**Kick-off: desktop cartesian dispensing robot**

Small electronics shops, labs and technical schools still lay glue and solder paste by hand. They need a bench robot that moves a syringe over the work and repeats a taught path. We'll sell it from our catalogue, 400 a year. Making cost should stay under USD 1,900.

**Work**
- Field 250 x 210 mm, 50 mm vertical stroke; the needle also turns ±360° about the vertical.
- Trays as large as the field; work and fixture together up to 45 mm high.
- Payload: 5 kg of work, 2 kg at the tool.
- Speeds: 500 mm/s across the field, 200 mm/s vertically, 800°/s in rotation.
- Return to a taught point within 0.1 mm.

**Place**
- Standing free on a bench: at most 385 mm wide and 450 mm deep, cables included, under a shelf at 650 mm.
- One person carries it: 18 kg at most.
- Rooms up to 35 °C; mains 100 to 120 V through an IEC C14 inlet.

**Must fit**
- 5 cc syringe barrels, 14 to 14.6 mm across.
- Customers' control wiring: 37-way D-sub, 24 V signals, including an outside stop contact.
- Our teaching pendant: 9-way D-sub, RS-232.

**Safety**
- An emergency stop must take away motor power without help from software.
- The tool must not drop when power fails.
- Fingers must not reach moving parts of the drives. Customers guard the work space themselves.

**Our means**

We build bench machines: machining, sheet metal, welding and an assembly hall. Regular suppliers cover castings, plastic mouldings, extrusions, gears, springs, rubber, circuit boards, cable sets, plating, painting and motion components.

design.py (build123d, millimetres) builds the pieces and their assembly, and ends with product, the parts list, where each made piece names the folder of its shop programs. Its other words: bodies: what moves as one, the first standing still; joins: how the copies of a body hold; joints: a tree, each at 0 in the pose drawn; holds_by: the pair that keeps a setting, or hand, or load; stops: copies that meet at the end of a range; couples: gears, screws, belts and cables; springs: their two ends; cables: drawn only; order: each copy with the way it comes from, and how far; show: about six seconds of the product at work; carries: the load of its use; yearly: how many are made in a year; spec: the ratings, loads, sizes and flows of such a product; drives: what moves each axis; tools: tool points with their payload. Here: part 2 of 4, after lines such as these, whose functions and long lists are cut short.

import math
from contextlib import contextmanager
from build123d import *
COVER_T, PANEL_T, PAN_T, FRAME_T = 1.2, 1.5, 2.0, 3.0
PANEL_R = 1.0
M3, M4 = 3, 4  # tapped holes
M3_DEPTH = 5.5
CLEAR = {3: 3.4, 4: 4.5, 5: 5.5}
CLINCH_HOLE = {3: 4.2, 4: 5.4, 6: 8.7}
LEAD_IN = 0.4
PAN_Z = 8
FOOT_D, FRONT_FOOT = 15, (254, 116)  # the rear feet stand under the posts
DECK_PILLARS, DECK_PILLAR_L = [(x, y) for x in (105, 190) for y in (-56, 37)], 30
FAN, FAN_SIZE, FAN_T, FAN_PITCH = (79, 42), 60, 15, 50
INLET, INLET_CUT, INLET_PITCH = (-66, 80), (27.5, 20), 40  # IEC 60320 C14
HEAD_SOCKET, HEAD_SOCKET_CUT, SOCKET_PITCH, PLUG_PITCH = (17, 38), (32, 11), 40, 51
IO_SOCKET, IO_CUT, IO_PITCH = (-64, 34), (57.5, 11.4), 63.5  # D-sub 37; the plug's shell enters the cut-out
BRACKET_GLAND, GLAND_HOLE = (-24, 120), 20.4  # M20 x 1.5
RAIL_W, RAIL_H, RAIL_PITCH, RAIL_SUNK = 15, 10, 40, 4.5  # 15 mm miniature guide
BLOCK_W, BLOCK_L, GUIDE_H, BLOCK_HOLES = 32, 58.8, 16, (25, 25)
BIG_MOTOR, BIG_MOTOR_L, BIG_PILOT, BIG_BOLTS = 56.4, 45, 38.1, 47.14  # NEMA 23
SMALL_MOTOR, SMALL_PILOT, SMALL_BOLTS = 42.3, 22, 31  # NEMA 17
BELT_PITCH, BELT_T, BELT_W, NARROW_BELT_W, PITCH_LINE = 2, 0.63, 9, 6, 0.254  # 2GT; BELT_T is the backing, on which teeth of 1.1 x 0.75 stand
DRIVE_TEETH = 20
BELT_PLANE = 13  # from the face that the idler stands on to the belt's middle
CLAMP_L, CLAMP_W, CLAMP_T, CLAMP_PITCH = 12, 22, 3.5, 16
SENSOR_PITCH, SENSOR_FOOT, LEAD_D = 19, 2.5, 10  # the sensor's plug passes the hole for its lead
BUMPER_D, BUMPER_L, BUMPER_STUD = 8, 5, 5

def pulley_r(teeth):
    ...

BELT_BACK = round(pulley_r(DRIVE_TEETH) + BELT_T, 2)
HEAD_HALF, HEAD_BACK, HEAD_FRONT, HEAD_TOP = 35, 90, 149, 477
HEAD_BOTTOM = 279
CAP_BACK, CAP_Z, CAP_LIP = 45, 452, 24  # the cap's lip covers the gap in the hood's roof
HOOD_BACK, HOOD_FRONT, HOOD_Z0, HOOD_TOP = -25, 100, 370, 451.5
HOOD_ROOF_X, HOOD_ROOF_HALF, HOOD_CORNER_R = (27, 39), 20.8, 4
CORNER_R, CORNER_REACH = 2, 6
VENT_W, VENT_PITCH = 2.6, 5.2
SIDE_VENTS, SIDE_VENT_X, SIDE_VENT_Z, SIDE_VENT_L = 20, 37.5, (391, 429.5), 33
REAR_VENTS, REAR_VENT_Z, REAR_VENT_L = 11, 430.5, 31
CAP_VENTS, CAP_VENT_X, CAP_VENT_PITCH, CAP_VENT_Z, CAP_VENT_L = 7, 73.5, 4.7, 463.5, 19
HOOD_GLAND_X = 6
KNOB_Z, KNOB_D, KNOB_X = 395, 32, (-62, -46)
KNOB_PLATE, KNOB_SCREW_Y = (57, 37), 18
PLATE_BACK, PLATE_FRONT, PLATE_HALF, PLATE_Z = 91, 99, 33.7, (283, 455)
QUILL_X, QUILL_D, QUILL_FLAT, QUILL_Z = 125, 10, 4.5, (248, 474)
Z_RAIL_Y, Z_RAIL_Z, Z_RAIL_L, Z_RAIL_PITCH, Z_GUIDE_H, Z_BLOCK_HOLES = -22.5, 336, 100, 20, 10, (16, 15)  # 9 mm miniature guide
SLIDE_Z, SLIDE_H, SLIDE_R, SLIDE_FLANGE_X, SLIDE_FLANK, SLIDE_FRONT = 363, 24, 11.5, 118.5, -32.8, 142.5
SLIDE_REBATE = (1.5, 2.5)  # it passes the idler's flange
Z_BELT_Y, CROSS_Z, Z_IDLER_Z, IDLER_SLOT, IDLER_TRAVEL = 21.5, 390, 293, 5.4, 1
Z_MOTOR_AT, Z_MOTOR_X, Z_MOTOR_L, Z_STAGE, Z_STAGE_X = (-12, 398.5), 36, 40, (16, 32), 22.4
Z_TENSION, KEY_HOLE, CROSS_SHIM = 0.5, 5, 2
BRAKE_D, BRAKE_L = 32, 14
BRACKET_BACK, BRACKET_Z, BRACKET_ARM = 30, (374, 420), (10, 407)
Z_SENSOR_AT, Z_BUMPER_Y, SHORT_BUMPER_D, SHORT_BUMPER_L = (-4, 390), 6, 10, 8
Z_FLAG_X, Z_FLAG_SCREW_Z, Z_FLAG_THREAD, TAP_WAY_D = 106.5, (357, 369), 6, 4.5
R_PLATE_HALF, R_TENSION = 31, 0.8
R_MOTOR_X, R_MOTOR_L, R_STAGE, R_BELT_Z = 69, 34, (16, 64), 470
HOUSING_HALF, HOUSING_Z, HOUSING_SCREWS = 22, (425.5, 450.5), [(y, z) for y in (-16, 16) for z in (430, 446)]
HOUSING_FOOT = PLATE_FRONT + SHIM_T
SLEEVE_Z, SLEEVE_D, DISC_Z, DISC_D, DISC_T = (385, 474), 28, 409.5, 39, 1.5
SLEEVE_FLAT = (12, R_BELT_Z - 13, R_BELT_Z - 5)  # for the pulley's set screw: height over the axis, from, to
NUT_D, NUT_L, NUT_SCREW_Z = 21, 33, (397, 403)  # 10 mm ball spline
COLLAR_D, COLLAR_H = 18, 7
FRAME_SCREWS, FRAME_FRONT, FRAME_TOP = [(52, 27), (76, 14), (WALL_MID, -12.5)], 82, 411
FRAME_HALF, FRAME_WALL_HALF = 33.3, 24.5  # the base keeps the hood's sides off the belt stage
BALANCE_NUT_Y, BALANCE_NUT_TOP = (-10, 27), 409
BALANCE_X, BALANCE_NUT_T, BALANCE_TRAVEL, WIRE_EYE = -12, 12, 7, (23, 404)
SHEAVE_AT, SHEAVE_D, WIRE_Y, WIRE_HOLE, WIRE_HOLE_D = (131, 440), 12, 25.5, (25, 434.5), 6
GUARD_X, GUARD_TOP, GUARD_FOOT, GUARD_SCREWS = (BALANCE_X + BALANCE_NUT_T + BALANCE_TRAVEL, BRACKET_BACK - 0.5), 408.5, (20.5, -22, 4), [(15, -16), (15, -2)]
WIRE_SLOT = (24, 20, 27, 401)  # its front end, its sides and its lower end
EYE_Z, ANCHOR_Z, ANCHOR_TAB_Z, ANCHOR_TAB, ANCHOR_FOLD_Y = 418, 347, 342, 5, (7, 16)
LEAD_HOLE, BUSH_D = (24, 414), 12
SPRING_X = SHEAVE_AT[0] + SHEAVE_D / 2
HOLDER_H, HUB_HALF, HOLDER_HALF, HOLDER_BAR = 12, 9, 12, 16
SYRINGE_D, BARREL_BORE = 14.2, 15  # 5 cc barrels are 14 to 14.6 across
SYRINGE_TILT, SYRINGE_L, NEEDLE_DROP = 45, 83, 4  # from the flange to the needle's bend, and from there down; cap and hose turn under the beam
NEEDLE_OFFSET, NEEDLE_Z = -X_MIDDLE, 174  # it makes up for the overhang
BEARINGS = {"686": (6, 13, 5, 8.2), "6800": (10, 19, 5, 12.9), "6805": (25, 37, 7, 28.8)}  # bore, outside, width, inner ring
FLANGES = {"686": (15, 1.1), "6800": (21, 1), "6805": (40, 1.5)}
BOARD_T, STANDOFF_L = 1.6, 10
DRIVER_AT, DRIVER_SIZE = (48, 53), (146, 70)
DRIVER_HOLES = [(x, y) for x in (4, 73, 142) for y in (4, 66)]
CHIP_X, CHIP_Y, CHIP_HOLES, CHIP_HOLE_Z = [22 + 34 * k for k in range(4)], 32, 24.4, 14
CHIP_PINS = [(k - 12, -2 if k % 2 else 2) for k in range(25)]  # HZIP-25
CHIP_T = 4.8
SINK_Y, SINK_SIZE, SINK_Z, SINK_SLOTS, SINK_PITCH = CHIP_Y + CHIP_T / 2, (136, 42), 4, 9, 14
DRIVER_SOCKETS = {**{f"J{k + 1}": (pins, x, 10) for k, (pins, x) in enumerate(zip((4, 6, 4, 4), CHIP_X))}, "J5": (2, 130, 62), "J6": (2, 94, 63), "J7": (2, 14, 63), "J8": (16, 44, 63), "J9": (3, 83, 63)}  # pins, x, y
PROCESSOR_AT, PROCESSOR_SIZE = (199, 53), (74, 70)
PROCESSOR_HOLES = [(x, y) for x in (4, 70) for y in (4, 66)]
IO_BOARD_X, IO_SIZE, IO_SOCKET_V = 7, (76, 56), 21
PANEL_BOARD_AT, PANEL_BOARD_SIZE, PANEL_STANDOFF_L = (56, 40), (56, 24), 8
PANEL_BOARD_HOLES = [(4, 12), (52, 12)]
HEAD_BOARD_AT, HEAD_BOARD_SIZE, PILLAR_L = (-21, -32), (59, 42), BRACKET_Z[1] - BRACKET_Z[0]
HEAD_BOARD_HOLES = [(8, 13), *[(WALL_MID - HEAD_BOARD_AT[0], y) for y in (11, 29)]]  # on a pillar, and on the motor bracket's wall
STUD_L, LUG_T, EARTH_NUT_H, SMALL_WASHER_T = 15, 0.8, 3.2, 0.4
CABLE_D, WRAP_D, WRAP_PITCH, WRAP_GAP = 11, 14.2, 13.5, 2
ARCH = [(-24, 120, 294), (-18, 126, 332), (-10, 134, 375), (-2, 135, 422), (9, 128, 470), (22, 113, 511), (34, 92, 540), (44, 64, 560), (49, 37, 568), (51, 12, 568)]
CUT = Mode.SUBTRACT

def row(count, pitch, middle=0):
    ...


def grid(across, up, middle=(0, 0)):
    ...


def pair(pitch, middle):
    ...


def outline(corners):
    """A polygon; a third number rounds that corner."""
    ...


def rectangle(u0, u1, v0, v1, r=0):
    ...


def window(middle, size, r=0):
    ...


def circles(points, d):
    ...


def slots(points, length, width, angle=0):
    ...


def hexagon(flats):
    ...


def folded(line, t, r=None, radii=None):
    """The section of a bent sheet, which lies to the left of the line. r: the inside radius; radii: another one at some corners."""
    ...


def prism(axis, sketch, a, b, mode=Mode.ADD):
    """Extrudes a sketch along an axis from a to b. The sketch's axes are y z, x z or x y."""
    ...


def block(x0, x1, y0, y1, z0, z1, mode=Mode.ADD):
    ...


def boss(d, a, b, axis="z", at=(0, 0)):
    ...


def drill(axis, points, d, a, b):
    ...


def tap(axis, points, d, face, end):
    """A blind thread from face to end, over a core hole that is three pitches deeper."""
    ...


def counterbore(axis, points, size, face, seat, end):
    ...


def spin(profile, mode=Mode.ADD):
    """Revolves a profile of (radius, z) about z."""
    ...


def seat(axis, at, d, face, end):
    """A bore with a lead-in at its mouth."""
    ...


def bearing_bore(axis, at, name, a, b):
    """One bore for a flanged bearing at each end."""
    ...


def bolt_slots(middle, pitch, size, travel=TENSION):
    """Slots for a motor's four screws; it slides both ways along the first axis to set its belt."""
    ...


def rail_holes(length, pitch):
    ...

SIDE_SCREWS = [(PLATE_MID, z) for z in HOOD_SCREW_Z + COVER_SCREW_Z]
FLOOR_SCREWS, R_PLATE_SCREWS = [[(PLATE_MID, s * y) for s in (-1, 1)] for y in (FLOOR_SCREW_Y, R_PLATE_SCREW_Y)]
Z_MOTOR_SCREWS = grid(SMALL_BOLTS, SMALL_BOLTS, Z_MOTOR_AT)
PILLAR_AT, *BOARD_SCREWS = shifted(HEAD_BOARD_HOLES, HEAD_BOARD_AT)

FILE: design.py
CROSS_BACK, CROSS_FRONT, CROSS_SPAN = Z_STAGE_X - 11.5, PLATE_FRONT + BELT_PLANE + 6, (BRACKET_BACK - FLANGES["686"][1], PLATE_BACK + FLANGES["686"][1])
CROSS_PROFILE = [(0, CROSS_BACK), (2.7, CROSS_BACK), (3, CROSS_BACK + 0.3), (3, CROSS_SPAN[1]), (4, CROSS_SPAN[1]), (4, PLATE_FRONT + 1), (2.5, PLATE_FRONT + 1), (2.5, CROSS_FRONT - 0.3), (2.2, CROSS_FRONT), (0, CROSS_FRONT)]
CROSS_FLATS = [(2.5, CROSS_BACK, Z_STAGE_X), (2, PLATE_FRONT + 2, CROSS_FRONT)]  # height over the axis, from, to


def make_cross_shaft():
    with BuildPart() as shaft:
        spin(CROSS_PROFILE)
        for height, a, b in CROSS_FLATS:
            block(height, 4, -4, 4, a, b, CUT)
    return shaft.part


def make_r_motor_plate():
    top, middle = PLATE_Z[1] + FRAME_T, (R_MOTOR_X, 0)
    with BuildPart() as plate:
        prism("z", rectangle(CAP_BACK + 2, PLATE_FRONT + 1, -R_PLATE_HALF, R_PLATE_HALF, 3), PLATE_Z[1], top)
        prism("z", slots([middle], SMALL_PILOT + 0.3 + 2 * R_TENSION, SMALL_PILOT + 0.3), PLATE_Z[1], top, CUT)
        prism("z", bolt_slots(middle, SMALL_BOLTS, 3, R_TENSION), PLATE_Z[1], top, CUT)
        drill("z", R_PLATE_SCREWS, CLEAR[3], PLATE_Z[1], top)
    return plate.part


def make_spline_housing():
    front = QUILL_X + HOUSING_HALF
    with BuildPart() as housing:
        prism("z", outline([(HOUSING_FOOT, -HOUSING_HALF), (front, -HOUSING_HALF, 10), (front, HOUSING_HALF, 10), (HOUSING_FOOT, HOUSING_HALF)]), *HOUSING_Z)
        bearing_bore("z", (QUILL_X, 0), "6805", *HOUSING_Z)
        tap("x", HOUSING_SCREWS, 4, HOUSING_FOOT, HOUSING_FOOT + 7.5)
        drill("y", [SHEAVE_AT], M4, HOUSING_HALF - 3 * M4, HOUSING_HALF)
    return housing.part


def make_housing_shim():
    with BuildPart() as shim:
        prism("x", rectangle(-HOUSING_HALF, HOUSING_HALF, *HOUSING_Z, 1), PLATE_FRONT, HOUSING_FOOT)
        drill("x", HOUSING_SCREWS, CLEAR[4], PLATE_FRONT, HOUSING_FOOT)
    return shim.part


SLEEVE_SPAN = (HOUSING_Z[0] - FLANGES["6805"][1], HOUSING_Z[1] + FLANGES["6805"][1])
SLEEVE_OUTSIDE = [(SLEEVE_D / 2 - 0.4, SLEEVE_Z[0]), (SLEEVE_D / 2, SLEEVE_Z[0] + 0.4), (SLEEVE_D / 2, DISC_Z - DISC_T / 2), (DISC_D / 2, DISC_Z - DISC_T / 2), (DISC_D / 2, DISC_Z + DISC_T / 2),
                  (SLEEVE_D / 2, DISC_Z + DISC_T / 2), (SLEEVE_D / 2, SLEEVE_SPAN[0]), (12.5, SLEEVE_SPAN[0]), (12.5, SLEEVE_Z[1] - 0.5), (12, SLEEVE_Z[1])]
SLEEVE_BORE, NUT_POCKET, DISC_SLOT = QUILL_D + 2, SLEEVE_Z[0] + NUT_L + 1, (4, 17)
SLEEVE_INSIDE = [(SLEEVE_BORE / 2, SLEEVE_Z[1]), (SLEEVE_BORE / 2, NUT_POCKET), (NUT_D / 2, NUT_POCKET), (NUT_D / 2, SLEEVE_Z[0] + LEAD_IN), (NUT_D / 2 + LEAD_IN, SLEEVE_Z[0])]


def make_spline_sleeve():
    with BuildPart() as sleeve:
        spin(SLEEVE_OUTSIDE + SLEEVE_INSIDE)
        prism("z", slots([(-DISC_SLOT[1] - 4, 0)], 8 + DISC_SLOT[0], DISC_SLOT[0]), DISC_Z - DISC_T, DISC_Z + DISC_T, CUT)  # the home slot
        block(SLEEVE_FLAT[0], SLEEVE_D, *row(2, SLEEVE_D), *SLEEVE_FLAT[1:], CUT)
        drill("x", [(0, z) for z in NUT_SCREW_Z], M3, 0, SLEEVE_D)
    return sleeve.part


SLEEVE_RING = (25.1, 28.5, 4)


def make_sleeve_ring():
    bore, outside, height = SLEEVE_RING
    with BuildPart() as ring:
        spin([(bore / 2, 0), (outside / 2, 0), (outside / 2, height), (bore / 2, height)])
    return ring.part


Z_ARM_Y, Z_FLAG_Y = Z_BELT_Y - BELT_BACK, Z_SENSOR_AT[0] + COVER_T / 2
Z_BLOCK_SCREWS = grid(Z_BLOCK_HOLES[1], Z_BLOCK_HOLES[0], (Z_RAIL_Y, SLIDE_Z))
Z_CLAMP_HOLES = pair(CLAMP_PITCH, (PLATE_FRONT + BELT_PLANE, SLIDE_Z))
Z_FLAG_HOLES = [(Z_FLAG_X - 1.5, z) for z in Z_FLAG_SCREW_Z]
ANCHOR_PITCH, BLOCK_EDGE_Y = 7, -10.5
ANCHOR_HOLES = [(0, z) for z in row(2, ANCHOR_PITCH, SLIDE_Z)]


def make_z_slide():
    low, high = row(2, SLIDE_H, SLIDE_Z)
    face, back = PLATE_FRONT + Z_GUIDE_H, PLATE_FRONT + 2
    plan = [(face, SLIDE_FLANK), (SLIDE_FLANGE_X, SLIDE_FLANK), (SLIDE_FLANGE_X, -SLIDE_R, 3.5), (SLIDE_FRONT, -SLIDE_R, 4), (SLIDE_FRONT, Z_ARM_Y, 4), (back, Z_ARM_Y), (back, Z_FLAG_Y), (face + 3.5, Z_FLAG_Y, 3.2), (face + 3.5, BLOCK_EDGE_Y, 3.2), (face, BLOCK_EDGE_Y)]
    with BuildPart() as slide:
        prism("z", outline(plan), low, high)
        block(back, SLIDE_FRONT, Z_ARM_Y - SLIDE_REBATE[0], Z_ARM_Y, low, low + SLIDE_REBATE[1], CUT)
        bearing_bore("z", (QUILL_X, 0), "6800", low, high)
        counterbore("x", Z_BLOCK_SCREWS, 3, SLIDE_FRONT, SLIDE_FLANGE_X, face)
        tap("y", Z_CLAMP_HOLES[:1], 3, Z_ARM_Y, Z_ARM_Y - M3_DEPTH)
        drill("y", Z_CLAMP_HOLES[1:], M3, 0, Z_ARM_Y)
        drill("y", Z_FLAG_HOLES, TAP_WAY_D, Z_ARM_Y, Z_FLAG_Y + Z_FLAG_THREAD)  # the flag's threads are cut from the belt's side, where no wall is in the chuck's way
        drill("y", Z_FLAG_HOLES, M3, Z_FLAG_Y, Z_FLAG_Y + Z_FLAG_THREAD)
        drill("x", ANCHOR_HOLES, M3, QUILL_X, SLIDE_FRONT)
    return slide.part


def make_z_flag():
    x, top = Z_FLAG_X, Z_SENSOR_AT[1] + 3
    with BuildPart() as flag:
        prism("y", outline([(x - 5.5, SLIDE_Z - 10, 1), (x + 2.5, SLIDE_Z - 10, 1), (x + 2.5, top, 1), (x - 2.5, top, 1), (x - 2.5, SLIDE_Z + 13), (x - 5.5, SLIDE_Z + 10)]), Z_FLAG_Y - COVER_T, Z_FLAG_Y)
        drill("y", Z_FLAG_HOLES, CLEAR[3], Z_FLAG_Y - COVER_T, Z_FLAG_Y)
    return flag.part


def make_spring_anchor():
    out, under, (y0, y1), knee = SLIDE_FRONT + PAN_T, ANCHOR_TAB_Z - PAN_T, ANCHOR_FOLD_Y, ANCHOR_TAB_Z + 7
    back, front = SPRING_X - ANCHOR_TAB, SLIDE_FRONT - PANEL_R
    with BuildPart() as anchor:
        prism("x", outline([(-5, SLIDE_Z + 8, 2), (-5, SLIDE_Z - 8, 2), (y0, knee), (y1, knee), (y1, SLIDE_Z - 5, 2), (5, SLIDE_Z + 8, 2)]), SLIDE_FRONT, out)
        prism("y", folded([(back, under), (out, under), (out, knee + 1)], PAN_T, PANEL_R), y0, y1)
        prism("z", outline([(back, y1), (front, y1), (front, WIRE_Y + ANCHOR_TAB, 2), (back, WIRE_Y + ANCHOR_TAB, 2)]), under, ANCHOR_TAB_Z)
        drill("x", ANCHOR_HOLES, CLEAR[3], SLIDE_FRONT, out)
        drill("z", [(SPRING_X, WIRE_Y)], CLINCH_HOLE[3], under, ANCHOR_TAB_Z)
    return anchor.part


COLLAR_PROFILE = [(6.3, 0), (6.3, 0.8), (COLLAR_D / 2, 0.8), (COLLAR_D / 2, COLLAR_H - 0.3), (COLLAR_D / 2 - 0.3, COLLAR_H)]
COLLAR_BORE, COLLAR_SCREW_Z = QUILL_D + 0.02, 4


def make_quill_collar():
    with BuildPart() as collar:
        spin([(COLLAR_BORE / 2, 0), *COLLAR_PROFILE, (COLLAR_BORE / 2, COLLAR_H)])
        drill("x", [(0, COLLAR_SCREW_Z)], M3, 0, COLLAR_D)
    return collar.part


# The holder is drawn from the quill's end, with x toward the needle and the quill's flat at -y. BARREL: z up the syringe, from under its flange.
BARREL = Pos(NEEDLE_OFFSET, 0, NEEDLE_Z + NEEDLE_DROP - QUILL_Z[0]) * Rot(0, -SYRINGE_TILT, 0) * Pos(0, 0, SYRINGE_L)
BARREL_SHIFT = (SYRINGE_D - BARREL_BORE) / 2  # the thumb screw presses the barrel against the far side, onto the middle plane


def beside_barrel(across, along):
    point = (BARREL * Pos(across, 0, along)).position
    return point.X, point.Z


BARREL_SCREW_AT = beside_barrel(0, -HOLDER_BAR / 2)


def make_tool_holder():
    """A bar that slants under the quill: the quill's end stands on the floor of its bore, and a set screw on the flat clocks it."""
    upper, lower = beside_barrel(-HOLDER_HALF, 0), beside_barrel(-HOLDER_HALF, -HOLDER_BAR)
    climb = lambda start, x: (x, start[1] + (x - start[0]) * math.tan(math.radians(SYRINGE_TILT)))
    with BuildPart() as holder:
        prism("y", outline([(*upper, 1), (*lower, 3), (*climb(lower, HUB_HALF), 5), (HUB_HALF, HOLDER_H, 1), (-HUB_HALF, HOLDER_H, 1), (*climb(upper, -HUB_HALF), 5.5)]), -HOLDER_HALF, HOLDER_HALF)
        seat("z", (0, 0), COLLAR_BORE, HOLDER_H, 0)
        with Locations(BARREL * Pos(0, BARREL_SHIFT, 0)):
            CounterSinkHole(BARREL_BORE / 2, BARREL_BORE / 2 + LEAD_IN, HOLDER_BAR, 90)
        drill("y", [(0, HOLDER_H / 2), BARREL_SCREW_AT], M4, -HOLDER_HALF, 0)
    return holder.part


# ======== Counterbalance
FRAME_Z, FRAME_BACK = BRACKET_Z[0] - PAN_T, HOOD_BACK + COVER_T
KNOB_SCREWS = pair(2 * KNOB_SCREW_Y, (0, KNOB_Z))
KEY_HOLES = [p for p in Z_MOTOR_SCREWS if p[1] < Z_MOTOR_AT[1]]  # a long key reaches the lower motor screws from behind, to set the belt
ROD_D, ROD_THREAD, ROD_PIVOT = 8, 6, 4


def make_knob_frame():
    with BuildPart() as frame:
        prism("y", folded([(FRAME_BACK, FRAME_TOP), (FRAME_BACK, FRAME_Z), (FRAME_FRONT, FRAME_Z)], PAN_T), -FRAME_WALL_HALF, FRAME_WALL_HALF)
        prism("z", rectangle(FRAME_BACK + 4, FRAME_FRONT, -FRAME_HALF, FRAME_HALF, 2), FRAME_Z, BRACKET_Z[0])
        drill("z", [*FRAME_SCREWS, *GUARD_SCREWS, PILLAR_AT], CLEAR[3], FRAME_Z, BRACKET_Z[0])
        drill("x", KEY_HOLES[1:], KEY_HOLE, FRAME_BACK, FRAME_BACK + PAN_T)
        drill("x", [(0, KNOB_Z)], ROD_D + 0.3, FRAME_BACK, FRAME_BACK + PAN_T)
        drill("x", KNOB_SCREWS, CLINCH_HOLE[3], FRAME_BACK, FRAME_BACK + PAN_T)
    return frame.part


def make_belt_guard():
    """Keeps fingers from the Z belt stage, bears the balance rod's front end, and stops its nut."""
    (back, front), half, floor = GUARD_X, HEAD_HALF - 3, BRACKET_Z[0]
    with BuildPart() as guard:
        prism("y", folded([(front, GUARD_TOP), (back, GUARD_TOP), (back, floor + PANEL_T + PANEL_R)], PANEL_T, PANEL_R), -half, half)
        prism("y", folded([(back, KNOB_Z), (back, floor), (GUARD_FOOT[0], floor)], PANEL_T, PANEL_R), *GUARD_FOOT[1:])
        block(back, *WIRE_SLOT, GUARD_TOP, CUT)
        drill("x", KEY_HOLES, KEY_HOLE, back, back + PANEL_T)
        drill("z", GUARD_SCREWS, CLINCH_HOLE[3], floor, floor + PANEL_T)
        drill("x", [(0, KNOB_Z)], ROD_PIVOT + 0.3, back, back + PANEL_T)
    return guard.part


ROD_BACK, ROD_COLLAR, ROD_SHOULDER = KNOB_X[0] + 5, (FRAME_BACK + PAN_T, BALANCE_X - BALANCE_TRAVEL), GUARD_X[0] - 0.5
ROD_FRONT, ROD_FLAT, KNOB_THREAD_END = GUARD_X[0] + 3, (3, ROD_BACK, KNOB_X[1] - 1), KNOB_X[1] + 2  # the knob screws on against its spring, and a set screw on the flat locks it
ROD_JOURNAL = [(ROD_D / 2 - 0.8, ROD_BACK), (ROD_D / 2, ROD_BACK + 0.8), (ROD_D / 2, ROD_COLLAR[0]), (7, ROD_COLLAR[0])]
ROD_TIP = [(ROD_THREAD / 2, ROD_SHOULDER - 1), (ROD_PIVOT / 2, ROD_SHOULDER), (ROD_PIVOT / 2, ROD_FRONT - LEAD_IN), (ROD_PIVOT / 2 - LEAD_IN, ROD_FRONT)]
ROD_RELIEF = (2.3, ROD_COLLAR[1], ROD_COLLAR[1] + 2)  # radius, from, to


def make_balance_rod():
    with BuildPart() as rod:
        spin([(0, ROD_BACK), *ROD_JOURNAL, (ROD_JOURNAL[-1][0], ROD_COLLAR[1]), (ROD_THREAD / 2, ROD_COLLAR[1]), *ROD_TIP, (0, ROD_FRONT)])
        r, a, b = ROD_RELIEF
        spin([(r, a), (ROD_THREAD / 2, a), (ROD_THREAD / 2, b), (r, b)], CUT)
        block(ROD_FLAT[0], ROD_D, -ROD_D, ROD_D, *ROD_FLAT[1:], CUT)
    return rod.part


def make_balance_nut():
    foot, (y0, y1) = BRACKET_Z[0] + 0.2, BALANCE_NUT_Y
    with BuildPart() as nut:
        prism("x", outline([(y0, foot, 1.5), (y1, foot, 1.5), (y1, BALANCE_NUT_TOP, 4), (y0, BALANCE_NUT_TOP, 4)]), BALANCE_X, BALANCE_X + BALANCE_NUT_T)
        drill("x", [(0, KNOB_Z)], ROD_THREAD, BALANCE_X, BALANCE_X + BALANCE_NUT_T)
        drill("x", KEY_HOLES[1:], KEY_HOLE, BALANCE_X, BALANCE_X + BALANCE_NUT_T)
        drill("x", [WIRE_EYE], 1.5, BALANCE_X, BALANCE_X + BALANCE_NUT_T)
        drill("x", [WIRE_EYE], 4, BALANCE_X, BALANCE_X + BALANCE_NUT_T / 2)  # for the wire's nipple
    return nut.part


SHEAVE_W, SHEAVE_BORE, SHEAVE_GROOVE = 7.8, 5.1, (WIRE_Y - HOUSING_HALF - 0.1, 1.3)
SHEAVE_ROOT, SHEAVE_RIM = SHEAVE_D / 2 - 0.5, SHEAVE_D / 2 + 1.5


def make_sheave():
    a, b = row(2, SHEAVE_GROOVE[1], SHEAVE_GROOVE[0])
    with BuildPart() as sheave:
        spin([(SHEAVE_BORE / 2, 0), (SHEAVE_RIM, 0), (SHEAVE_RIM, a), (SHEAVE_ROOT, a), (SHEAVE_ROOT, b), (SHEAVE_RIM, b), (SHEAVE_RIM, SHEAVE_W), (SHEAVE_BORE / 2, SHEAVE_W)])
    return sheave.part


SEAT_X, SEAT_BORE, SEAT_FLANGE = HOOD_BACK - PANEL_T, ROD_D + 0.1, 3.5
SPRING_SEAT = [(12, 0), (12, 1.7), (11.7, 2), (10.5, 2), (10.5, SEAT_FLANGE - 0.3), (10.2, SEAT_FLANGE), (7, SEAT_FLANGE), (7, 15.5), (6.5, 16)]
KNOB_SPRING = dict(wire=2.0, outer=19, active_coils=3, free_length=19.5, fitted_length=SEAT_X - SEAT_FLANGE - KNOB_X[1], ends="closed")  # 38 N
# 0.2 N a mm: the knob sets 1.6 to 4.5 N at the top and 12.7 to 15.6 N at the bottom, where the hooks bear 840 MPa. It eases the motor; without power the brake holds.
BALANCE_SPRING = dict(wire=1.1, outer=14, active_coils=33, free_length=56, fitted_length=EYE_Z - ANCHOR_Z, ends="hooks")


def make_spring_seat():
    with BuildPart() as cup:
        spin([(SEAT_BORE / 2, 0), *SPRING_SEAT, (SEAT_BORE / 2, SPRING_SEAT[-1][1])])
    return cup.part


def coil(sizes):
    with BuildPart() as spring:
        boss(sizes["outer"], 0, sizes["fitted_length"])
        drill("z", [(0, 0)], sizes["outer"] - 2 * sizes["wire"], 0, sizes["fitted_length"])
    return spring.part


def make_knob_spring():
    return coil(KNOB_SPRING)


def make_balance_spring():
    return coil(BALANCE_SPRING)


# ======== Covers of the head
def rear_wall(x, low, top):
    """A wall folded down from the roof, with its ends turned round the corners."""
    reach, narrow = x + CORNER_REACH, HEAD_HALF - CORNER_R - 2 * COVER_T
    prism("y", folded([(reach + 1, top), (x, top), (x, low)], COVER_T), -narrow, narrow)
    prism("z", folded([(reach, HEAD_HALF), (x, HEAD_HALF), (x, -HEAD_HALF), (reach, -HEAD_HALF)], COVER_T, CORNER_R), low, top - 2.5 * COVER_T)  # a relief at each upper corner and a seam beside it
    return reach + 0.4


def make_hood():
    inner, bend = HEAD_HALF - COVER_T, 2 * COVER_T
    with BuildPart() as hood:
        start = rear_wall(HOOD_BACK, HOOD_Z0, HOOD_TOP)
        step = HOOD_ROOF_X[1] + COVER_T
        side = [(start, HOOD_Z0), (HOOD_FRONT, HOOD_Z0), (HOOD_FRONT, HOOD_TOP, HOOD_CORNER_R), (step, HOOD_TOP), (step, HOOD_TOP - bend), (start, HOOD_TOP - bend)]
        prism("x", folded([(HEAD_HALF, HOOD_Z0), (HEAD_HALF, HOOD_TOP), (-HEAD_HALF, HOOD_TOP), (-HEAD_HALF, HOOD_Z0)], COVER_T), start, HOOD_ROOF_X[1])
        block(HOOD_BACK + bend + 0.5, start, 1 - inner, inner - 1, HOOD_TOP - COVER_T, HOOD_TOP)
        prism("z", outline([(HOOD_ROOF_X[1], -inner + 1), (HOOD_ROOF_X[1], inner - 1), (HOOD_ROOF_X[0], HOOD_ROOF_HALF), (HOOD_ROOF_X[0], -HOOD_ROOF_HALF)]), HOOD_TOP - COVER_T, HOOD_TOP, CUT)
        for s in (-1, 1):
            prism("y", outline(side), s * inner, s * HEAD_HALF)
        prism("y", slots([(x, z) for x in row(SIDE_VENTS, VENT_PITCH, SIDE_VENT_X) for z in SIDE_VENT_Z], SIDE_VENT_L, VENT_W, 90), -HEAD_HALF, HEAD_HALF, CUT)
        prism("x", slots([(y, REAR_VENT_Z) for y in row(REAR_VENTS, VENT_PITCH)], REAR_VENT_L, VENT_W, 90), HOOD_BACK, HOOD_BACK + COVER_T, CUT)
        drill("y", SIDE_SCREWS[:2], CLEAR[3], -HEAD_HALF, HEAD_HALF)
        drill("z", [(HOOD_GLAND_X, 0)], GLAND_HOLE, HOOD_TOP - COVER_T, HOOD_TOP)
        drill("x", [(0, KNOB_Z)], ROD_D + 4, HOOD_BACK, HOOD_BACK + COVER_T)
        drill("x", KNOB_SCREWS, CLEAR[3], HOOD_BACK, HOOD_BACK + COVER_T)
    return hood.part

def make_head_cover():
    inner, bend, notch = HEAD_HALF - COVER_T, 2 * COVER_T, HOOD_FRONT + 0.6
    with BuildPart() as cover:
        start = rear_wall(CAP_BACK, CAP_Z, HEAD_TOP)
        lip, wall = HEAD_HALF - CORNER_R - bend, CAP_BACK + COVER_T
        block(CAP_BACK, wall, -lip - 0.5, lip + 0.5, CAP_Z, CAP_Z + bend, CUT)  # room for the lip's bend, with a relief at each end
        prism("y", folded([(CAP_LIP, CAP_Z), (wall, CAP_Z), (wall, CAP_Z + bend + 1)], COVER_T), -lip, lip)
        side = [(HEAD_BACK, HEAD_BOTTOM), (HEAD_FRONT - bend, HEAD_BOTTOM), (HEAD_FRONT - bend, HEAD_TOP), (start, HEAD_TOP), (start, CAP_Z), (notch, CAP_Z, HOOD_CORNER_R + 0.5), (notch, HOOD_Z0 - 0.5), (HEAD_BACK, HOOD_Z0 - 0.5)]
        prism("z", folded([(notch + 10, -HEAD_HALF), (HEAD_FRONT, -HEAD_HALF), (HEAD_FRONT, HEAD_HALF), (notch + 10, HEAD_HALF)], COVER_T), HEAD_BOTTOM, HEAD_TOP - bend - 0.5)
        block(HEAD_FRONT - bend, HEAD_FRONT, HEAD_HALF - bend, HEAD_HALF, CAP_Z - 8, HEAD_TOP, CUT)  # the last bend ends below the cap, which passes the punch
        for s in (-1, 1):
            prism("y", outline(side), s * inner, s * HEAD_HALF)
        prism("y", folded([(HEAD_FRONT, CAP_Z), (HEAD_FRONT, HEAD_TOP), (start, HEAD_TOP)], COVER_T), 1.5 - inner, inner - 1.5)
        block(start, HEAD_FRONT - bend - 0.5, 0.2 - inner, inner - 0.2, HEAD_TOP - COVER_T, HEAD_TOP)
        block(CAP_BACK + bend + 0.5, start, 0.2 - inner, inner - 0.2, HEAD_TOP - COVER_T, HEAD_TOP)
        prism("y", slots([(x, CAP_VENT_Z) for x in row(CAP_VENTS, CAP_VENT_PITCH, CAP_VENT_X)], CAP_VENT_L, VENT_W, 90), -HEAD_HALF, HEAD_HALF, CUT)
        prism("x", slots([(y, CAP_VENT_Z + 2) for y in row(REAR_VENTS, VENT_PITCH)], CAP_VENT_L - 4, VENT_W, 90), CAP_BACK, CAP_BACK + COVER_T, CUT)  # shorter, clear of the lip's bend
        drill("y", SIDE_SCREWS[2:], CLEAR[3], -HEAD_HALF, HEAD_HALF)
    return cover.part


def make_knob_plate():
    with BuildPart() as plate:
        prism("x", window((0, KNOB_Z), KNOB_PLATE, 2), SEAT_X, HOOD_BACK)
        drill("x", [(0, KNOB_Z)], ROD_D + 0.3, SEAT_X, HOOD_BACK)
        drill("x", KNOB_SCREWS, CLEAR[3], SEAT_X, HOOD_BACK)
    return plate.part


# ======== Boards
def bare_board(size, holes, large_pins=()):
    with BuildPart() as board:
        prism("z", rectangle(0, size[0], 0, size[1]), 0, BOARD_T)
        drill("z", holes, 3.2, 0, BOARD_T)
        if large_pins:
            drill("z", large_pins, 1.7, 0, BOARD_T)
    return board.part


IO_HOLES = pair(IO_PITCH, (IO_SIZE[0] / 2, IO_SOCKET_V))


def make_driver_board():
    return bare_board(DRIVER_SIZE, DRIVER_HOLES, pair(3.96, DRIVER_SOCKETS["J5"][1:]))


def make_processor_board():
    return bare_board(PROCESSOR_SIZE, PROCESSOR_HOLES)


def make_io_board():
    return bare_board(IO_SIZE, IO_HOLES)


def make_panel_board():
    return bare_board(PANEL_BOARD_SIZE, PANEL_BOARD_HOLES)


def make_head_board():
    return bare_board(HEAD_BOARD_SIZE, HEAD_BOARD_HOLES)


SINK_HOLES = [(x, BOARD_T + CHIP_HOLE_Z) for middle in CHIP_X for x in row(2, CHIP_HOLES, middle)]


def make_heat_sink():
    middle, top = DRIVER_SIZE[0] / 2, BOARD_T + SINK_Z + SINK_SIZE[1]
    with BuildPart() as sink:
        prism("y", rectangle(*row(2, SINK_SIZE[0], middle), BOARD_T + SINK_Z, top, 2), SINK_Y, SINK_Y + FRAME_T)
        prism("y", slots([(x, top) for x in row(SINK_SLOTS, SINK_PITCH, middle)], 40, 3, 90), SINK_Y, SINK_Y + FRAME_T, CUT)
        drill("y", SINK_HOLES, M3, SINK_Y, SINK_Y + FRAME_T)
    return sink.part


# ======== Standard parts
HEADS = {"ISO4762": {3: (5.5, 3), 4: (7, 4)}, "ISO7045": {3: (5.6, 2.4), 4: (8, 3.1)}, "ISO7380": {3: (5.7, 1.65), 4: (7.6, 2.2), 5: (9.5, 2.75)}, "ISO10642": {3: (6.72, 1.86)}}
KEY = {"ISO4762": {3: 2.5, 4: 3}, "ISO7380": {3: 2, 4: 2.5, 5: 3}, "ISO10642": {3: 2}, "ISO4026": {3: 1.5, 4: 2}}


def make_screw(standard, d, length):
    r, tip = d / 2, 0.12 * d
    across, high = HEADS.get(standard, {}).get(d, (d, 0))
    head, top = across / 2, 0 if standard in ("ISO10642", "ISO4026") else high
    crown = {"ISO4762": [(r, 0), (head, 0), (head, 0.9 * high), (0.91 * head, high)],
             "ISO7045": [(r, 0), (head, 0), (head, high, 0.55 * high)],
             "ISO7380": [(r, 0), (head, 0), (head, 0.15 * high), (0.8 * head, 0.75 * high, head), (0.41 * head, high)],
             "ISO10642": [(r, -high), (head, 0)], "ISO4026": [(r, 0)]}[standard]
    with BuildPart() as screw:
        spin([(0, -length), (r - tip, -length), (r, tip - length), *crown, (0, top)])
        if standard == "ISO7045":
            for size in ((d, 0.22 * d), (0.22 * d, d)):
                prism("z", window((0, 0), size), 0.45 * high, high, CUT)
        else:
            prism("z", hexagon(KEY[standard][d]), top - 0.5 * d + 0.2, top, CUT)
    return screw.part


def ring(bore, outside, z0, z1):
    with BuildPart() as part:
        boss(outside, z0, z1)
        drill("z", [(0, 0)], bore, z0, z1)
    return part.part


def hex_nut(d, flats, height):
    with BuildPart() as nut:
        prism("z", hexagon(flats), 0, height)
        drill("z", [(0, 0)], d, 0, height)
    return nut.part


def make_clinch_nut(d):
    across, high = {3: (6.3, 1.5), 4: (7.9, 2), 6: (11, 4)}[d]
    with BuildPart() as nut:
        spin([(d / 2, -0.9), (CLINCH_HOLE[d] / 2, -0.9), (CLINCH_HOLE[d] / 2, 0), (across / 2, 0), (across / 2, high), (d / 2, high)])
    return nut.part


def make_pin(d, length):
    with BuildPart() as pin:
        spin([(0, 0), (d / 2 - 0.3, 0), (d / 2, 0.3), (d / 2, length - 0.3), (d / 2 - 0.3, length), (0, length)])
    return pin.part


def make_stud():
    with BuildPart() as stud:
        spin([(0, 0), (2, 0), (2, STUD_L - 0.5), (1.55, STUD_L), (0, STUD_L)])
    return stud.part


def make_lock_nut():
    with BuildPart() as nut:
        prism("z", hexagon(8), 0, 4.7)
        spin([(0, 4.7), (3.75, 4.7), (3.2, 6.2), (0, 6.2)])
        drill("z", [(0, 0)], 5, 0, 6.2)
    return nut.part


def make_bumper():
    with BuildPart() as bumper:
        spin([(0, -BUMPER_STUD), (M3 / 2, -BUMPER_STUD), (M3 / 2, 0), (BUMPER_D / 2, 0), (BUMPER_D / 2, BUMPER_L, 1), (0, BUMPER_L)])
    return bumper.part


def make_deck_pillar():
    with BuildPart() as pillar:
        prism("z", hexagon(5.5), 0, DECK_PILLAR_L)
        boss(M3, -BUMPER_STUD, 0)
        drill("z", [(0, 0)], M3, DECK_PILLAR_L - 7, DECK_PILLAR_L)
    return pillar.part


def make_inner_ring(name):
    bore, _, width, middle = BEARINGS[name]
    return ring(bore, middle, 0, width)


def make_outer_ring(name):
    (_, outside, width, middle), (flange, lip) = BEARINGS[name], FLANGES[name]
    with BuildPart() as race:
        spin([(middle / 2 + 0.1, 0.3), (outside / 2 - 1, 0.3), (outside / 2 - 1, 0), (flange / 2, 0), (flange / 2, lip), (outside / 2, lip), (outside / 2, width), (outside / 2 - 1, width), (outside / 2 - 1, width - 0.3), (middle / 2 + 0.1, width - 0.3)])
    return race.part


def make_foot():
    with BuildPart() as foot:
        spin([(2.1, 0), (FOOT_D / 2, 0), (FOOT_D / 2 - 0.7, -PAN_Z, 0.8), (4.5, -PAN_Z), (4.5, -4), (2.1, -4)])
    return foot.part


def make_grommet(hole, wall, bore):
    r, lip = hole / 2, 1
    with BuildPart() as grommet:
        spin([(bore / 2, -lip), (r + lip, -lip), (r + lip, 0), (r, 0), (r, wall), (r + lip, wall), (r + lip, wall + lip), (bore / 2, wall + lip)])
    return grommet.part


def make_shoulder_screw():
    with BuildPart() as screw:
        spin([(0, -5), (2, -5), (2, 0), (2.5, 0), (2.5, 8), (4.5, 8), (4.5, 11), (0, 11)])
        prism("z", hexagon(2.5), 9, 11, CUT)
    return screw.part


# ======== Motors, guides, belts
MOTORS = {  # size, length, pilot, bolt square, thread, shaft, its length, its flat, depth of the threads, height of the pilot
    "big": (BIG_MOTOR, BIG_MOTOR_L, BIG_PILOT, BIG_BOLTS, 4, 6.35, 21, 2.7, 6, 1.6),
    "z": (SMALL_MOTOR, Z_MOTOR_L, SMALL_PILOT, SMALL_BOLTS, 3, 5, 24, 2, 4.5, 2),
    "r": (SMALL_MOTOR, R_MOTOR_L, SMALL_PILOT, SMALL_BOLTS, 3, 5, 20, 2, 4.5, 2)}


def octagon(size, cut):
    h = size / 2
    return outline([(h, h - cut), (h - cut, h), (cut - h, h), (-h, h - cut), (-h, cut - h), (cut - h, -h), (h - cut, -h), (h, cut - h)])


def make_stator(kind):
    size, length, pilot, bolts, thread, shaft, _, _, depth, high = MOTORS[kind]
    with BuildPart() as stator:
        prism("z", octagon(size, 3), -8, 0)
        prism("z", octagon(size - 0.4, 7), 8 - length, -8)
        prism("z", octagon(size, 3), -length, 8 - length)
        boss(pilot, 0, high)
        drill("z", [(0, 0)], shaft + 0.1, 4 - length, high)
        drill("z", grid(bolts, bolts), thread, -depth, 0)
    return stator.part


def make_rotor(kind):
    _, length, _, _, _, shaft, reach, flat = MOTORS[kind][:8]
    with BuildPart() as rotor:
        spin([(0, 4.1 - length), (shaft / 2, 4.1 - length), (shaft / 2, reach - 0.4), (shaft / 2 - 0.4, reach), (0, reach)])
        block(flat, shaft, -shaft, shaft, 3, reach, CUT)
    return rotor.part


def make_brake():
    with BuildPart() as brake:
        spin([(0, 0), (BRAKE_D / 2, 0), (BRAKE_D / 2, -BRAKE_L, 1), (0, -BRAKE_L)])
    return brake.part


PULLEYS = {  # teeth, belt, bore, hub, its length, flange, set screw
    "drive": (DRIVE_TEETH, BELT_W, 6.35, 16, 6, 16, 3), "lift": (DRIVE_TEETH, BELT_W, 5, 16, 6, 16, 3),
    "small": (Z_STAGE[0], NARROW_BELT_W, 5, 13, 6, 14, 3), "cross": (Z_STAGE[1], NARROW_BELT_W, 6, 16, 7.5, 0, 3),
    "sleeve": (R_STAGE[1], NARROW_BELT_W, 25, 36, 9.5, 0, 4)}


def hub_screw(kind):
    """How far the set screw stands from the belt's middle."""
    return PULLEYS[kind][1] / 2 + 1.5 + PULLEYS[kind][4] / 2


def make_pulley(kind):
    teeth, belt, bore, hub, hub_length, flange, screw = PULLEYS[kind]
    r, half = pulley_r(teeth), belt / 2 + 0.5
    with BuildPart() as pulley:
        boss(2 * r, -half - 1, half + 1)
        drill("z", [tuple(p.position)[:2] for p in PolarLocations(r - 0.2, teeth, 180 / teeth)], 1.1, -half - 1, half + 1)
        if flange:
            boss(flange, half, half + 1)
            boss(flange, -half - 1, -half)
        boss(hub, -half - 1 - hub_length, -half - 1)
        drill("z", [(0, 0)], bore, -half - 1 - hub_length, half + 1)
        drill("x", [(0, -hub_screw(kind))], screw, 0, hub)
    return pulley.part


def make_idler_wheel():  # its 20 teeth are left off
    r, half = pulley_r(DRIVE_TEETH), BELT_W / 2 + 0.5
    with BuildPart() as wheel:
        spin([(3.6, -half - 1), (8, -half - 1), (8, -half), (r, -half), (r, half), (8, half), (8, half + 1), (3.6, half + 1)])
    return wheel.part


def make_belt(teeth, span, width):  # its teeth are left off
    """A toothed belt round pulleys at the origin and at x = span."""
    r0, r1 = map(pulley_r, teeth)
    slope = math.asin((r1 - r0) / span)
    nx, ny = -math.sin(slope), math.cos(slope)
    with BuildPart() as belt:
        for more, mode in ((BELT_T, Mode.ADD), (0, CUT)):
            a, b = r0 + more, r1 + more
            with BuildSketch():
                with BuildLine():
                    ThreePointArc((a * nx, a * ny), (-a, 0), (a * nx, -a * ny))
                    Line((a * nx, -a * ny), (span + b * nx, -b * ny))
                    ThreePointArc((span + b * nx, -b * ny), (span + b, 0), (span + b * nx, b * ny))
                    Line((span + b * nx, b * ny), (a * nx, a * ny))
                make_face()
            extrude(amount=width / 2, both=True, mode=mode)
    return belt.part


GUIDES = {15: (RAIL_H, RAIL_PITCH, RAIL_SUNK, BLOCK_W, BLOCK_L, GUIDE_H, 4, BLOCK_HOLES, 4), 9: (6.5, Z_RAIL_PITCH, 3.5, 20, 39.9, Z_GUIDE_H, 2, Z_BLOCK_HOLES, 3)}


def rail_section(width, play):
    w, h = width / 2 + play, GUIDES[width][0] + play
    groove = GUIDES[width][0] * 0.7
    side = [(w, 0), (w, groove - 1), (w - 1, groove), (w, groove + 1), (w, h)]
    return outline(side + [(-y, z) for y, z in side[::-1]])


def make_rail(width, length):
    height, pitch, sunk = GUIDES[width][:3]
    with BuildPart() as rail:
        prism("x", rail_section(width, 0), -length / 2, length / 2)
        counterbore("z", rail_holes(length, pitch), 3, height, height - sunk, 0)
    return rail.part


def make_guide_block(width):
    across, length, height, under, holes, depth = GUIDES[width][3:]
    with BuildPart() as runner:
        block(-length / 2 + 6, length / 2 - 6, -across / 2, across / 2, under, height)
        block(-length / 2, length / 2, 0.3 - across / 2, across / 2 - 0.3, under, height - 0.4)
        prism("x", rail_section(width, 0.05), -length, length, CUT)
        drill("z", grid(*holes), 3, height - depth, height)
    return runner.part


def make_spline_shaft():
    with BuildPart() as shaft:
        spin([(0, QUILL_Z[0]), (QUILL_D / 2 - 0.5, QUILL_Z[0]), (QUILL_D / 2, QUILL_Z[0] + 0.5), (QUILL_D / 2, QUILL_Z[1] - 0.5), (QUILL_D / 2 - 0.5, QUILL_Z[1]), (0, QUILL_Z[1])])
        drill("z", [(0, s * QUILL_D / 2) for s in (-1, 1)], 2.4, QUILL_Z[0] + HOLDER_H + 2, QUILL_Z[1])
        block(QUILL_FLAT, QUILL_D, -5, 5, QUILL_Z[0], QUILL_Z[0] + HOLDER_H, CUT)
    return shaft.part


def make_spline_nut():
    with BuildPart() as nut:
        boss(NUT_D, 0, NUT_L)
        drill("z", [(0, 0)], QUILL_D + 0.1, 0, NUT_L)
        prism("z", circles([(0, s * QUILL_D / 2) for s in (-1, 1)], 2.3), 0, NUT_L)  # the rows of balls
        prism("x", slots([(0, 14)], 13, 3, 90), NUT_D / 2 - 1.5, NUT_D, CUT)
    return nut.part


def make_sensor():
    with BuildPart() as sensor:
        prism("z", slots([(0, 0)], 24.5, 6.3, 90), 0, SENSOR_FOOT)
        block(-3.15, 3.15, -6, 6, 0, 10.8)
        block(-4, 4, -1.55, 1.55, 3.2, 11, CUT)
        drill("z", [(0, y) for y in row(2, SENSOR_PITCH)], 3.3, 0, SENSOR_FOOT)
    return sensor.part


def make_wire_eye():
    with BuildPart() as eye:
        boss(6, -0.6, 0.6, "x", (0, 0.9))
        boss(2.4, 3.2, 9)
        drill("x", [(0, 0.9)], 3, -1, 1)
    return eye.part


def make_spring_post():
    eye = ANCHOR_Z - ANCHOR_TAB_Z - 0.4
    with BuildPart() as post:
        boss(3, -3.5, 0)
        prism("z", hexagon(5.5), 0, 1.8)
        prism("x", outline([(-2.6, 1.8), (2.6, 1.8), (2.6, eye + 2.6, 2), (-2.6, eye + 2.6, 2)]), -0.7, 0.7)
        drill("x", [(0, eye)], 2.4, -1, 1)
    return post.part


def make_bush():
    with BuildPart() as bush:
        spin([(LEAD_D / 2, -8), (BUSH_D / 2, -8), (BUSH_D / 2, 0), (BUSH_D / 2 + 1, 0), (BUSH_D / 2 + 1, 1), (LEAD_D / 2, 1)])
    return bush.part


def make_syringe():  # with its air cap and bent needle; the hose belongs to the dispenser and is left off
    r, needle = SYRINGE_D / 2, 0.45
    with BuildPart() as syringe:
        spin([(0, 2), (r, 2), (r, -62), (3, -68), (3, -76), (1.2, -80), (needle, -80), (needle, -SYRINGE_L), (0, -SYRINGE_L)])
        prism("z", slots([(0, 0)], 28, SYRINGE_D + 2, 90), 0, 2)
        spin([(0, 2), (9.5, 2), (9.5, 12, 2), (2, 12), (2, 22), (0, 22)])
        spin([(0, -66), (r - 1, -61), (r - 1, 0), (1, 0), (1, 22), (0, 22)], CUT)
        with Locations(Pos(0, 0, -SYRINGE_L) * Rot(0, SYRINGE_TILT, 0) * Pos(0, 0, (needle - NEEDLE_DROP) / 2)):
            Cylinder(0.9 * needle, NEEDLE_DROP + needle)
    return syringe.part


def make_barrel_screw():
    with BuildPart() as screw:
        spin([(0, 0), (1.6, 0), (2, 0.4), (2, 8), (6, 8), (6, 14, 1), (0, 14)])
        drill("z", [tuple(p.position)[:2] for p in PolarLocations(6.1, 18)], 1, 8, 14)
    return screw.part


# ======== Fittings
KNOB_L, KNOB_RIBS, KNOB_SET, KNOB_HOLE = KNOB_X[1] - KNOB_X[0], 30, 6, 12.5


def make_knob():
    r = KNOB_D / 2
    rings = [p for z in (4, 8, 12) for p in ((r, z - 0.4), (r - 0.6, z), (r, z + 0.4))]
    with BuildPart() as knob:
        spin([(ROD_D / 2, 0), (r - 0.6, 0), (r, 0.6), *rings, (r, KNOB_L - 1.2), (r - 1.2, KNOB_L), (8, KNOB_L), (6, KNOB_L - 1.5), (0, KNOB_L - 1.5), (0, KNOB_HOLE), (ROD_D / 2, KNOB_HOLE)])
        drill("z", [tuple(p.position)[:2] for p in PolarLocations(r + 0.15, KNOB_RIBS, 180 / KNOB_RIBS)], 1.3, 0, KNOB_L)
        drill("x", [(0, KNOB_SET)], 4, 0, KNOB_D)
    return knob.part


GLAND_H, GLAND_THREAD = 24.5, 9


def make_gland():
    with BuildPart() as gland:
        spin([(CABLE_D / 2, -GLAND_THREAD), (10, -GLAND_THREAD), (10, 0), (13.6, 0), (13.6, 2), (11, 2), (11, 11), (13.3, 11), (13.3, 13), (12, 13), (12, GLAND_H, 5), (CABLE_D / 2, GLAND_H)])
        for z0, z1 in ((2, 8.5), (13, 20)):
            prism("z", hexagon(24.2), z0, z1)
        drill("z", [(0, 0)], CABLE_D, 0, GLAND_H)
    return gland.part


def make_spiral_wrap():
    """A strip wound round the cable, from the gland to the crest."""
    path = Edge.make_spline([Vector(p) for p in ARCH], [Vector(0, 0, 1), Vector(0, -1, 0)])
    half, per_turn, sections = (WRAP_PITCH - WRAP_GAP) / 2, 8, []
    for k in range(int((path.length - 2 * half) / WRAP_PITCH * per_turn) + 1):
        run, angle, ends = half + k * WRAP_PITCH / per_turn, 2 * math.pi * k / per_turn, []
        for along in (run - half, run + half):
            centre, way = path @ (along / path.length), path % (along / path.length)
            across = (Vector(1, 0, 0) - way * way.X).normalized()
            out = across * math.cos(angle) + way.cross(across) * math.sin(angle)
            ends.append([centre + out * CABLE_D / 2, centre + out * WRAP_D / 2])
        plane = Plane(origin=ends[0][0], z_dir=(ends[0][1] - ends[0][0]).cross(ends[1][0] - ends[0][0]))
        sections.append(Wire.make_polygon([p.project_to_plane(plane) for p in ends[0] + ends[1][::-1]]))
    with BuildPart() as wrap:
        add(Solid.make_loft(sections))
    return wrap.part


def make_clip():
    t, r, rise = 1.3, 9.5, 17
    with BuildPart() as clip:
        boss(2 * r, -5.5, 5.5, "y", (-r, rise))
        prism("x", slots([(0, 5)], 21, 11, 90), -2 * t, 0)
        block(-t, 0, -5.5, 5.5, 0, rise)
        drill("y", [(-r, rise)], 2 * (r - t), -6, 6)
        drill("x", [(0, 0)], CLEAR[4], -3 * t, 0)
    return clip.part


def make_fan():
    with BuildPart() as fan:
        for z in (0, FAN_T - 3):
            prism("z", window((0, 0), (FAN_SIZE, FAN_SIZE), 4), z, z + 3)
        boss(FAN_SIZE - 0.2, 0, FAN_T)
        drill("z", [(0, 0)], FAN_SIZE - 3, 0, FAN_T)
        drill("z", grid(FAN_PITCH, FAN_PITCH), 3.6, 0, FAN_T)
        boss(28, 1, FAN_T)
        for size in ((FAN_SIZE - 2, 2.5), (2.5, FAN_SIZE - 2)):
            prism("z", window((0, 0), size), FAN_T - 2, FAN_T)
        for k in range(7):
            with Locations(Rot(0, 0, k * 360 / 7) * Pos(20, 0, 6.5) * Rot(35, 0, 0)):
                Box(14, 13, 0.8)
    return fan.part


GUARD_WIRE = 1.6


def make_fan_guard():
    w, corner = GUARD_WIRE, FAN_PITCH / math.sqrt(2)
    with BuildPart() as guard:
        with Locations((0, 0, 1.3 * w)):
            for r in (15, 21, 27):
                Torus(r, w / 2)
        with Locations((0, 0, w / 2)):
            with PolarLocations((corner + 11.5) / 2, 4, 45):
                with Locations((0, -2.2), (0, 2.2)):
                    Cylinder(w / 2 - 0.1, corner - 13.5, rotation=(0, 90, 0))
        prism("z", circles(grid(FAN_PITCH, FAN_PITCH), 7), 0, w)
        drill("z", grid(FAN_PITCH, FAN_PITCH), 3.4, 0, w)
    return guard.part


# ======== Electrical parts. On a panel, z points out of the robot and x runs along the panel.
def make_inlet():
    w, h = INLET_CUT[0] / 2 - 0.2, INLET_CUT[1] / 2 - 0.2
    with BuildPart() as inlet:
        prism("z", outline([(-25, -3.5, 3), (-15, -11.3, 3), (15, -11.3, 3), (25, -3.5, 3), (25, 3.5, 3), (15, 11.3, 3), (-15, 11.3, 3), (-25, 3.5, 3)]), 0, 3)
        prism("z", rectangle(-w, w, -h, h, 2.5), -15, 0)
        prism("z", outline([(-12.2, -8.2, 1.5), (12.2, -8.2, 1.5), (12.2, 3), (7, 8.2), (-7, 8.2), (-12.2, 3)]), -13, 3, CUT)
        for x, y in ((-7, -2), (7, -2), (0, 2)):
            block(x - 1, x + 1, y - 2, y + 2, -22, -1)
        for x in row(2, INLET_PITCH):
            with Locations((x, 0, 3)):
                CounterSinkHole(CLEAR[3] / 2, 3.36, 3, 90)
    return inlet.part


def make_head_socket():
    with BuildPart() as socket:
        prism("z", window((0, 0), (59, 14), 2), -PANEL_T - 4, -PANEL_T)
        prism("z", window((0, 0), (HEAD_SOCKET_CUT[0] - 0.4, HEAD_SOCKET_CUT[1] - 0.4), 2), -15, 1)
        prism("z", outline([(-14, 3.8), (14, 3.8), (13, -3.8), (-13, -3.8)]), -6, 1, CUT)
        drill("z", pair(SOCKET_PITCH, (0, 0)) + pair(PLUG_PITCH, (0, 0)), 3, -PANEL_T - 4, 0)
    return socket.part


PLUG_BACK, PLUG_SHOULDER = 50.5, 24.5


def make_head_plug():
    with BuildPart() as plug:
        prism("y", outline([(-30, 1, 1), (30, 1, 1), (30, PLUG_SHOULDER, 1), (20.5, PLUG_SHOULDER), (20.5, PLUG_BACK, 3), (-20.5, PLUG_BACK, 3), (-20.5, PLUG_SHOULDER), (-30, PLUG_SHOULDER, 1)]), -8, 8)
        prism("x", outline([(-8, 33), (-9.5, 36), (-9.5, PLUG_BACK), (9.5, PLUG_BACK), (9.5, 36), (8, 33)]), -17.5, 17.5)
        prism("z", outline([(-13.9, 3.7), (13.9, 3.7), (12.9, -3.7), (-12.9, -3.7)]), -5.5, 1)
        drill("z", pair(PLUG_PITCH, (0, 0)), CLEAR[3], 0, PLUG_SHOULDER)
        drill("z", pair(SOCKET_PITCH, (0, 0)), 7, 1, 3)
        drill("z", [(0, 0)], CABLE_D, PLUG_BACK - 12, PLUG_BACK)
        drill("y", pair(30, (0, 29.5)), 5, 6.5, 10)  # the hood's own screws
    return plug.part


def d_shape(length, more=0):
    return outline([(-length / 2 - more, 4 + more, 2), (length / 2 + more, 4 + more, 2), (length / 2 - 1.4 + more, -4 - more, 2), (1.4 - length / 2 - more, -4 - more, 2)])


def make_d_socket(pitch):
    with BuildPart() as socket:
        prism("z", window((0, 0), (pitch + 5.9, 12.5), 1), -PANEL_T - 1, -PANEL_T)
        prism("z", d_shape(pitch - 8.7), -PANEL_T - IO_BOARD_X, 4.5)
        prism("z", circles(pair(pitch, (0, 0)), 5.6), -PANEL_T - IO_BOARD_X, -PANEL_T)
        drill("z", pair(pitch, (0, 0)), 3, -PANEL_T - IO_BOARD_X, 0)
    return socket.part


JACK_H, PLUG_SHELL_L = 4.8, 5.9
D_PIN_PITCH, D_ROW_PITCH, LINK_W = 2.77, 2.84, 2.2  # D-sub 37


def make_jack_post():
    with BuildPart() as jack:
        prism("z", hexagon(4.8), 0, JACK_H)
        boss(3, -4.8, 0)
        drill("z", [(0, 0)], 3, 0.8, JACK_H)
    return jack.part


def make_shorting_plug():
    long_row, short_row = [[(x, s * D_ROW_PITCH / 2) for x in row(n, D_PIN_PITCH)] for s, n in ((1, 19), (-1, 18))]
    pin_19, pin_37 = long_row[0], short_row[0]
    with BuildPart() as plug:
        prism("z", window((0, 0), (IO_PITCH + 5.9, 12.5), 1), JACK_H, JACK_H + 1)
        prism("z", d_shape(IO_PITCH - 8.7, 0.6), JACK_H - PLUG_SHELL_L, JACK_H + 5.5)
        prism("z", d_shape(IO_PITCH - 8.7, 0.05), JACK_H - PLUG_SHELL_L, JACK_H - 0.2, CUT)
        prism("z", circles(long_row + short_row, 1.4), JACK_H + 5.5, JACK_H + 9)
        prism("z", slots([(x, -D_ROW_PITCH / 2) for x in (19.4, -11.1)], 11, LINK_W), JACK_H + 8, JACK_H + 11)  # two links to spare pins
        with BuildSketch(Plane.XY.offset(JACK_H + 8)):  # the link from pin 19 to pin 37 closes the outside stop loop
            SlotArc(Edge.make_line(pin_19, pin_37), LINK_W)
        extrude(amount=3)
        drill("z", pair(IO_PITCH, (0, 0)), 3.2, JACK_H, JACK_H + 1)
    return plug.part


def make_thumb_screw():
    with BuildPart() as screw:
        spin([(0, -4.5), (1.5, -4.5), (1.5, 0), (2.4, 0), (2.4, 4), (3, 4), (3, 10, 0.8), (0, 10)])
        block(-0.4, 0.4, -3, 3, 9, 10, CUT)
    return screw.part


def make_button(d, mushroom):
    with BuildPart() as button:
        top = [(mushroom / 2, 9), (mushroom / 2, 19, 5), (0, 19)] if mushroom else [(d / 2 - 1, 6, 1), (0, 6)]
        spin([(0, -24), (d / 2 - 0.3, -24), (d / 2 - 0.3, -10), (d / 2, -10), (d / 2, 0), (d / 2 + 2, 0), (d / 2 + 2, 3), (d / 2 - 1, 3), *([(d / 2 - 1, 9)] if mushroom else []), *top])
        for x in (-3, 3):
            block(x - 0.3, x + 0.3, -1.4, 1.4, -29, -24)
    return button.part


def make_rocker():
    with BuildPart() as rocker:
        block(-10.5, 10.5, -7.5, 7.5, 0, 2)
        block(-9.5, 9.5, -6.35, 6.35, -11, 0)
        prism("y", outline([(-8.3, 2), (8.3, 2), (8.3, 5.1), (-8.3, 3)]), -5, 5)
        for x in (-3.5, 3.5):
            block(x - 0.4, x + 0.4, -2.4, 2.4, -17.1, -11)
    return rocker.part


def make_lamp():
    with BuildPart() as lamp:
        spin([(0, 0), (2.3, 0), (2.3, 5), (1.5, 5), (1.5, PANEL_STANDOFF_L + 1.5, 1.4), (0, PANEL_STANDOFF_L + 1.5)])
    return lamp.part


PLUG_H = 10


def make_connector(pins):
    """A keyed board socket of 2.5 mm pitch, with the lead's plug in it."""
    half = (pins - 1) * 1.25 + 2.45
    with BuildPart() as connector:
        block(-half, half, -2.9, 2.9, 0, 7)
        block(0.9 - half, half - 0.9, -2, 2.1, 7, PLUG_H)
        for s in (-1, 1):
            block(s * (half - 2.2), s * (half - 1.4), -2.9, -2, 7, PLUG_H - 1)
    return connector.part


def make_power_connector():
    with BuildPart() as connector:
        block(-3.95, 3.95, -4.2, 4.2, 0, 3.2)
        block(-3.9, 3.9, -3.4, 3.4, 3.2, PLUG_H + 4)
        block(-2, 2, 3.4, 4.2, 3.2, 11)
    return connector.part


def make_driver_chip():
    with BuildPart() as chip:
        block(-14.7, 14.7, -CHIP_T / 2, CHIP_T / 2, CHIP_HOLE_Z - 9.9, CHIP_HOLE_Z + 6.1)
        for x, y in CHIP_PINS:
            block(x - 0.3, x + 0.3, y - 0.25, y + 0.25, 0, CHIP_HOLE_Z - 9.9)
        drill("y", pair(CHIP_HOLES, (0, CHIP_HOLE_Z)), 3.2, -3, 3)
    return chip.part


TERMINAL_H = 14
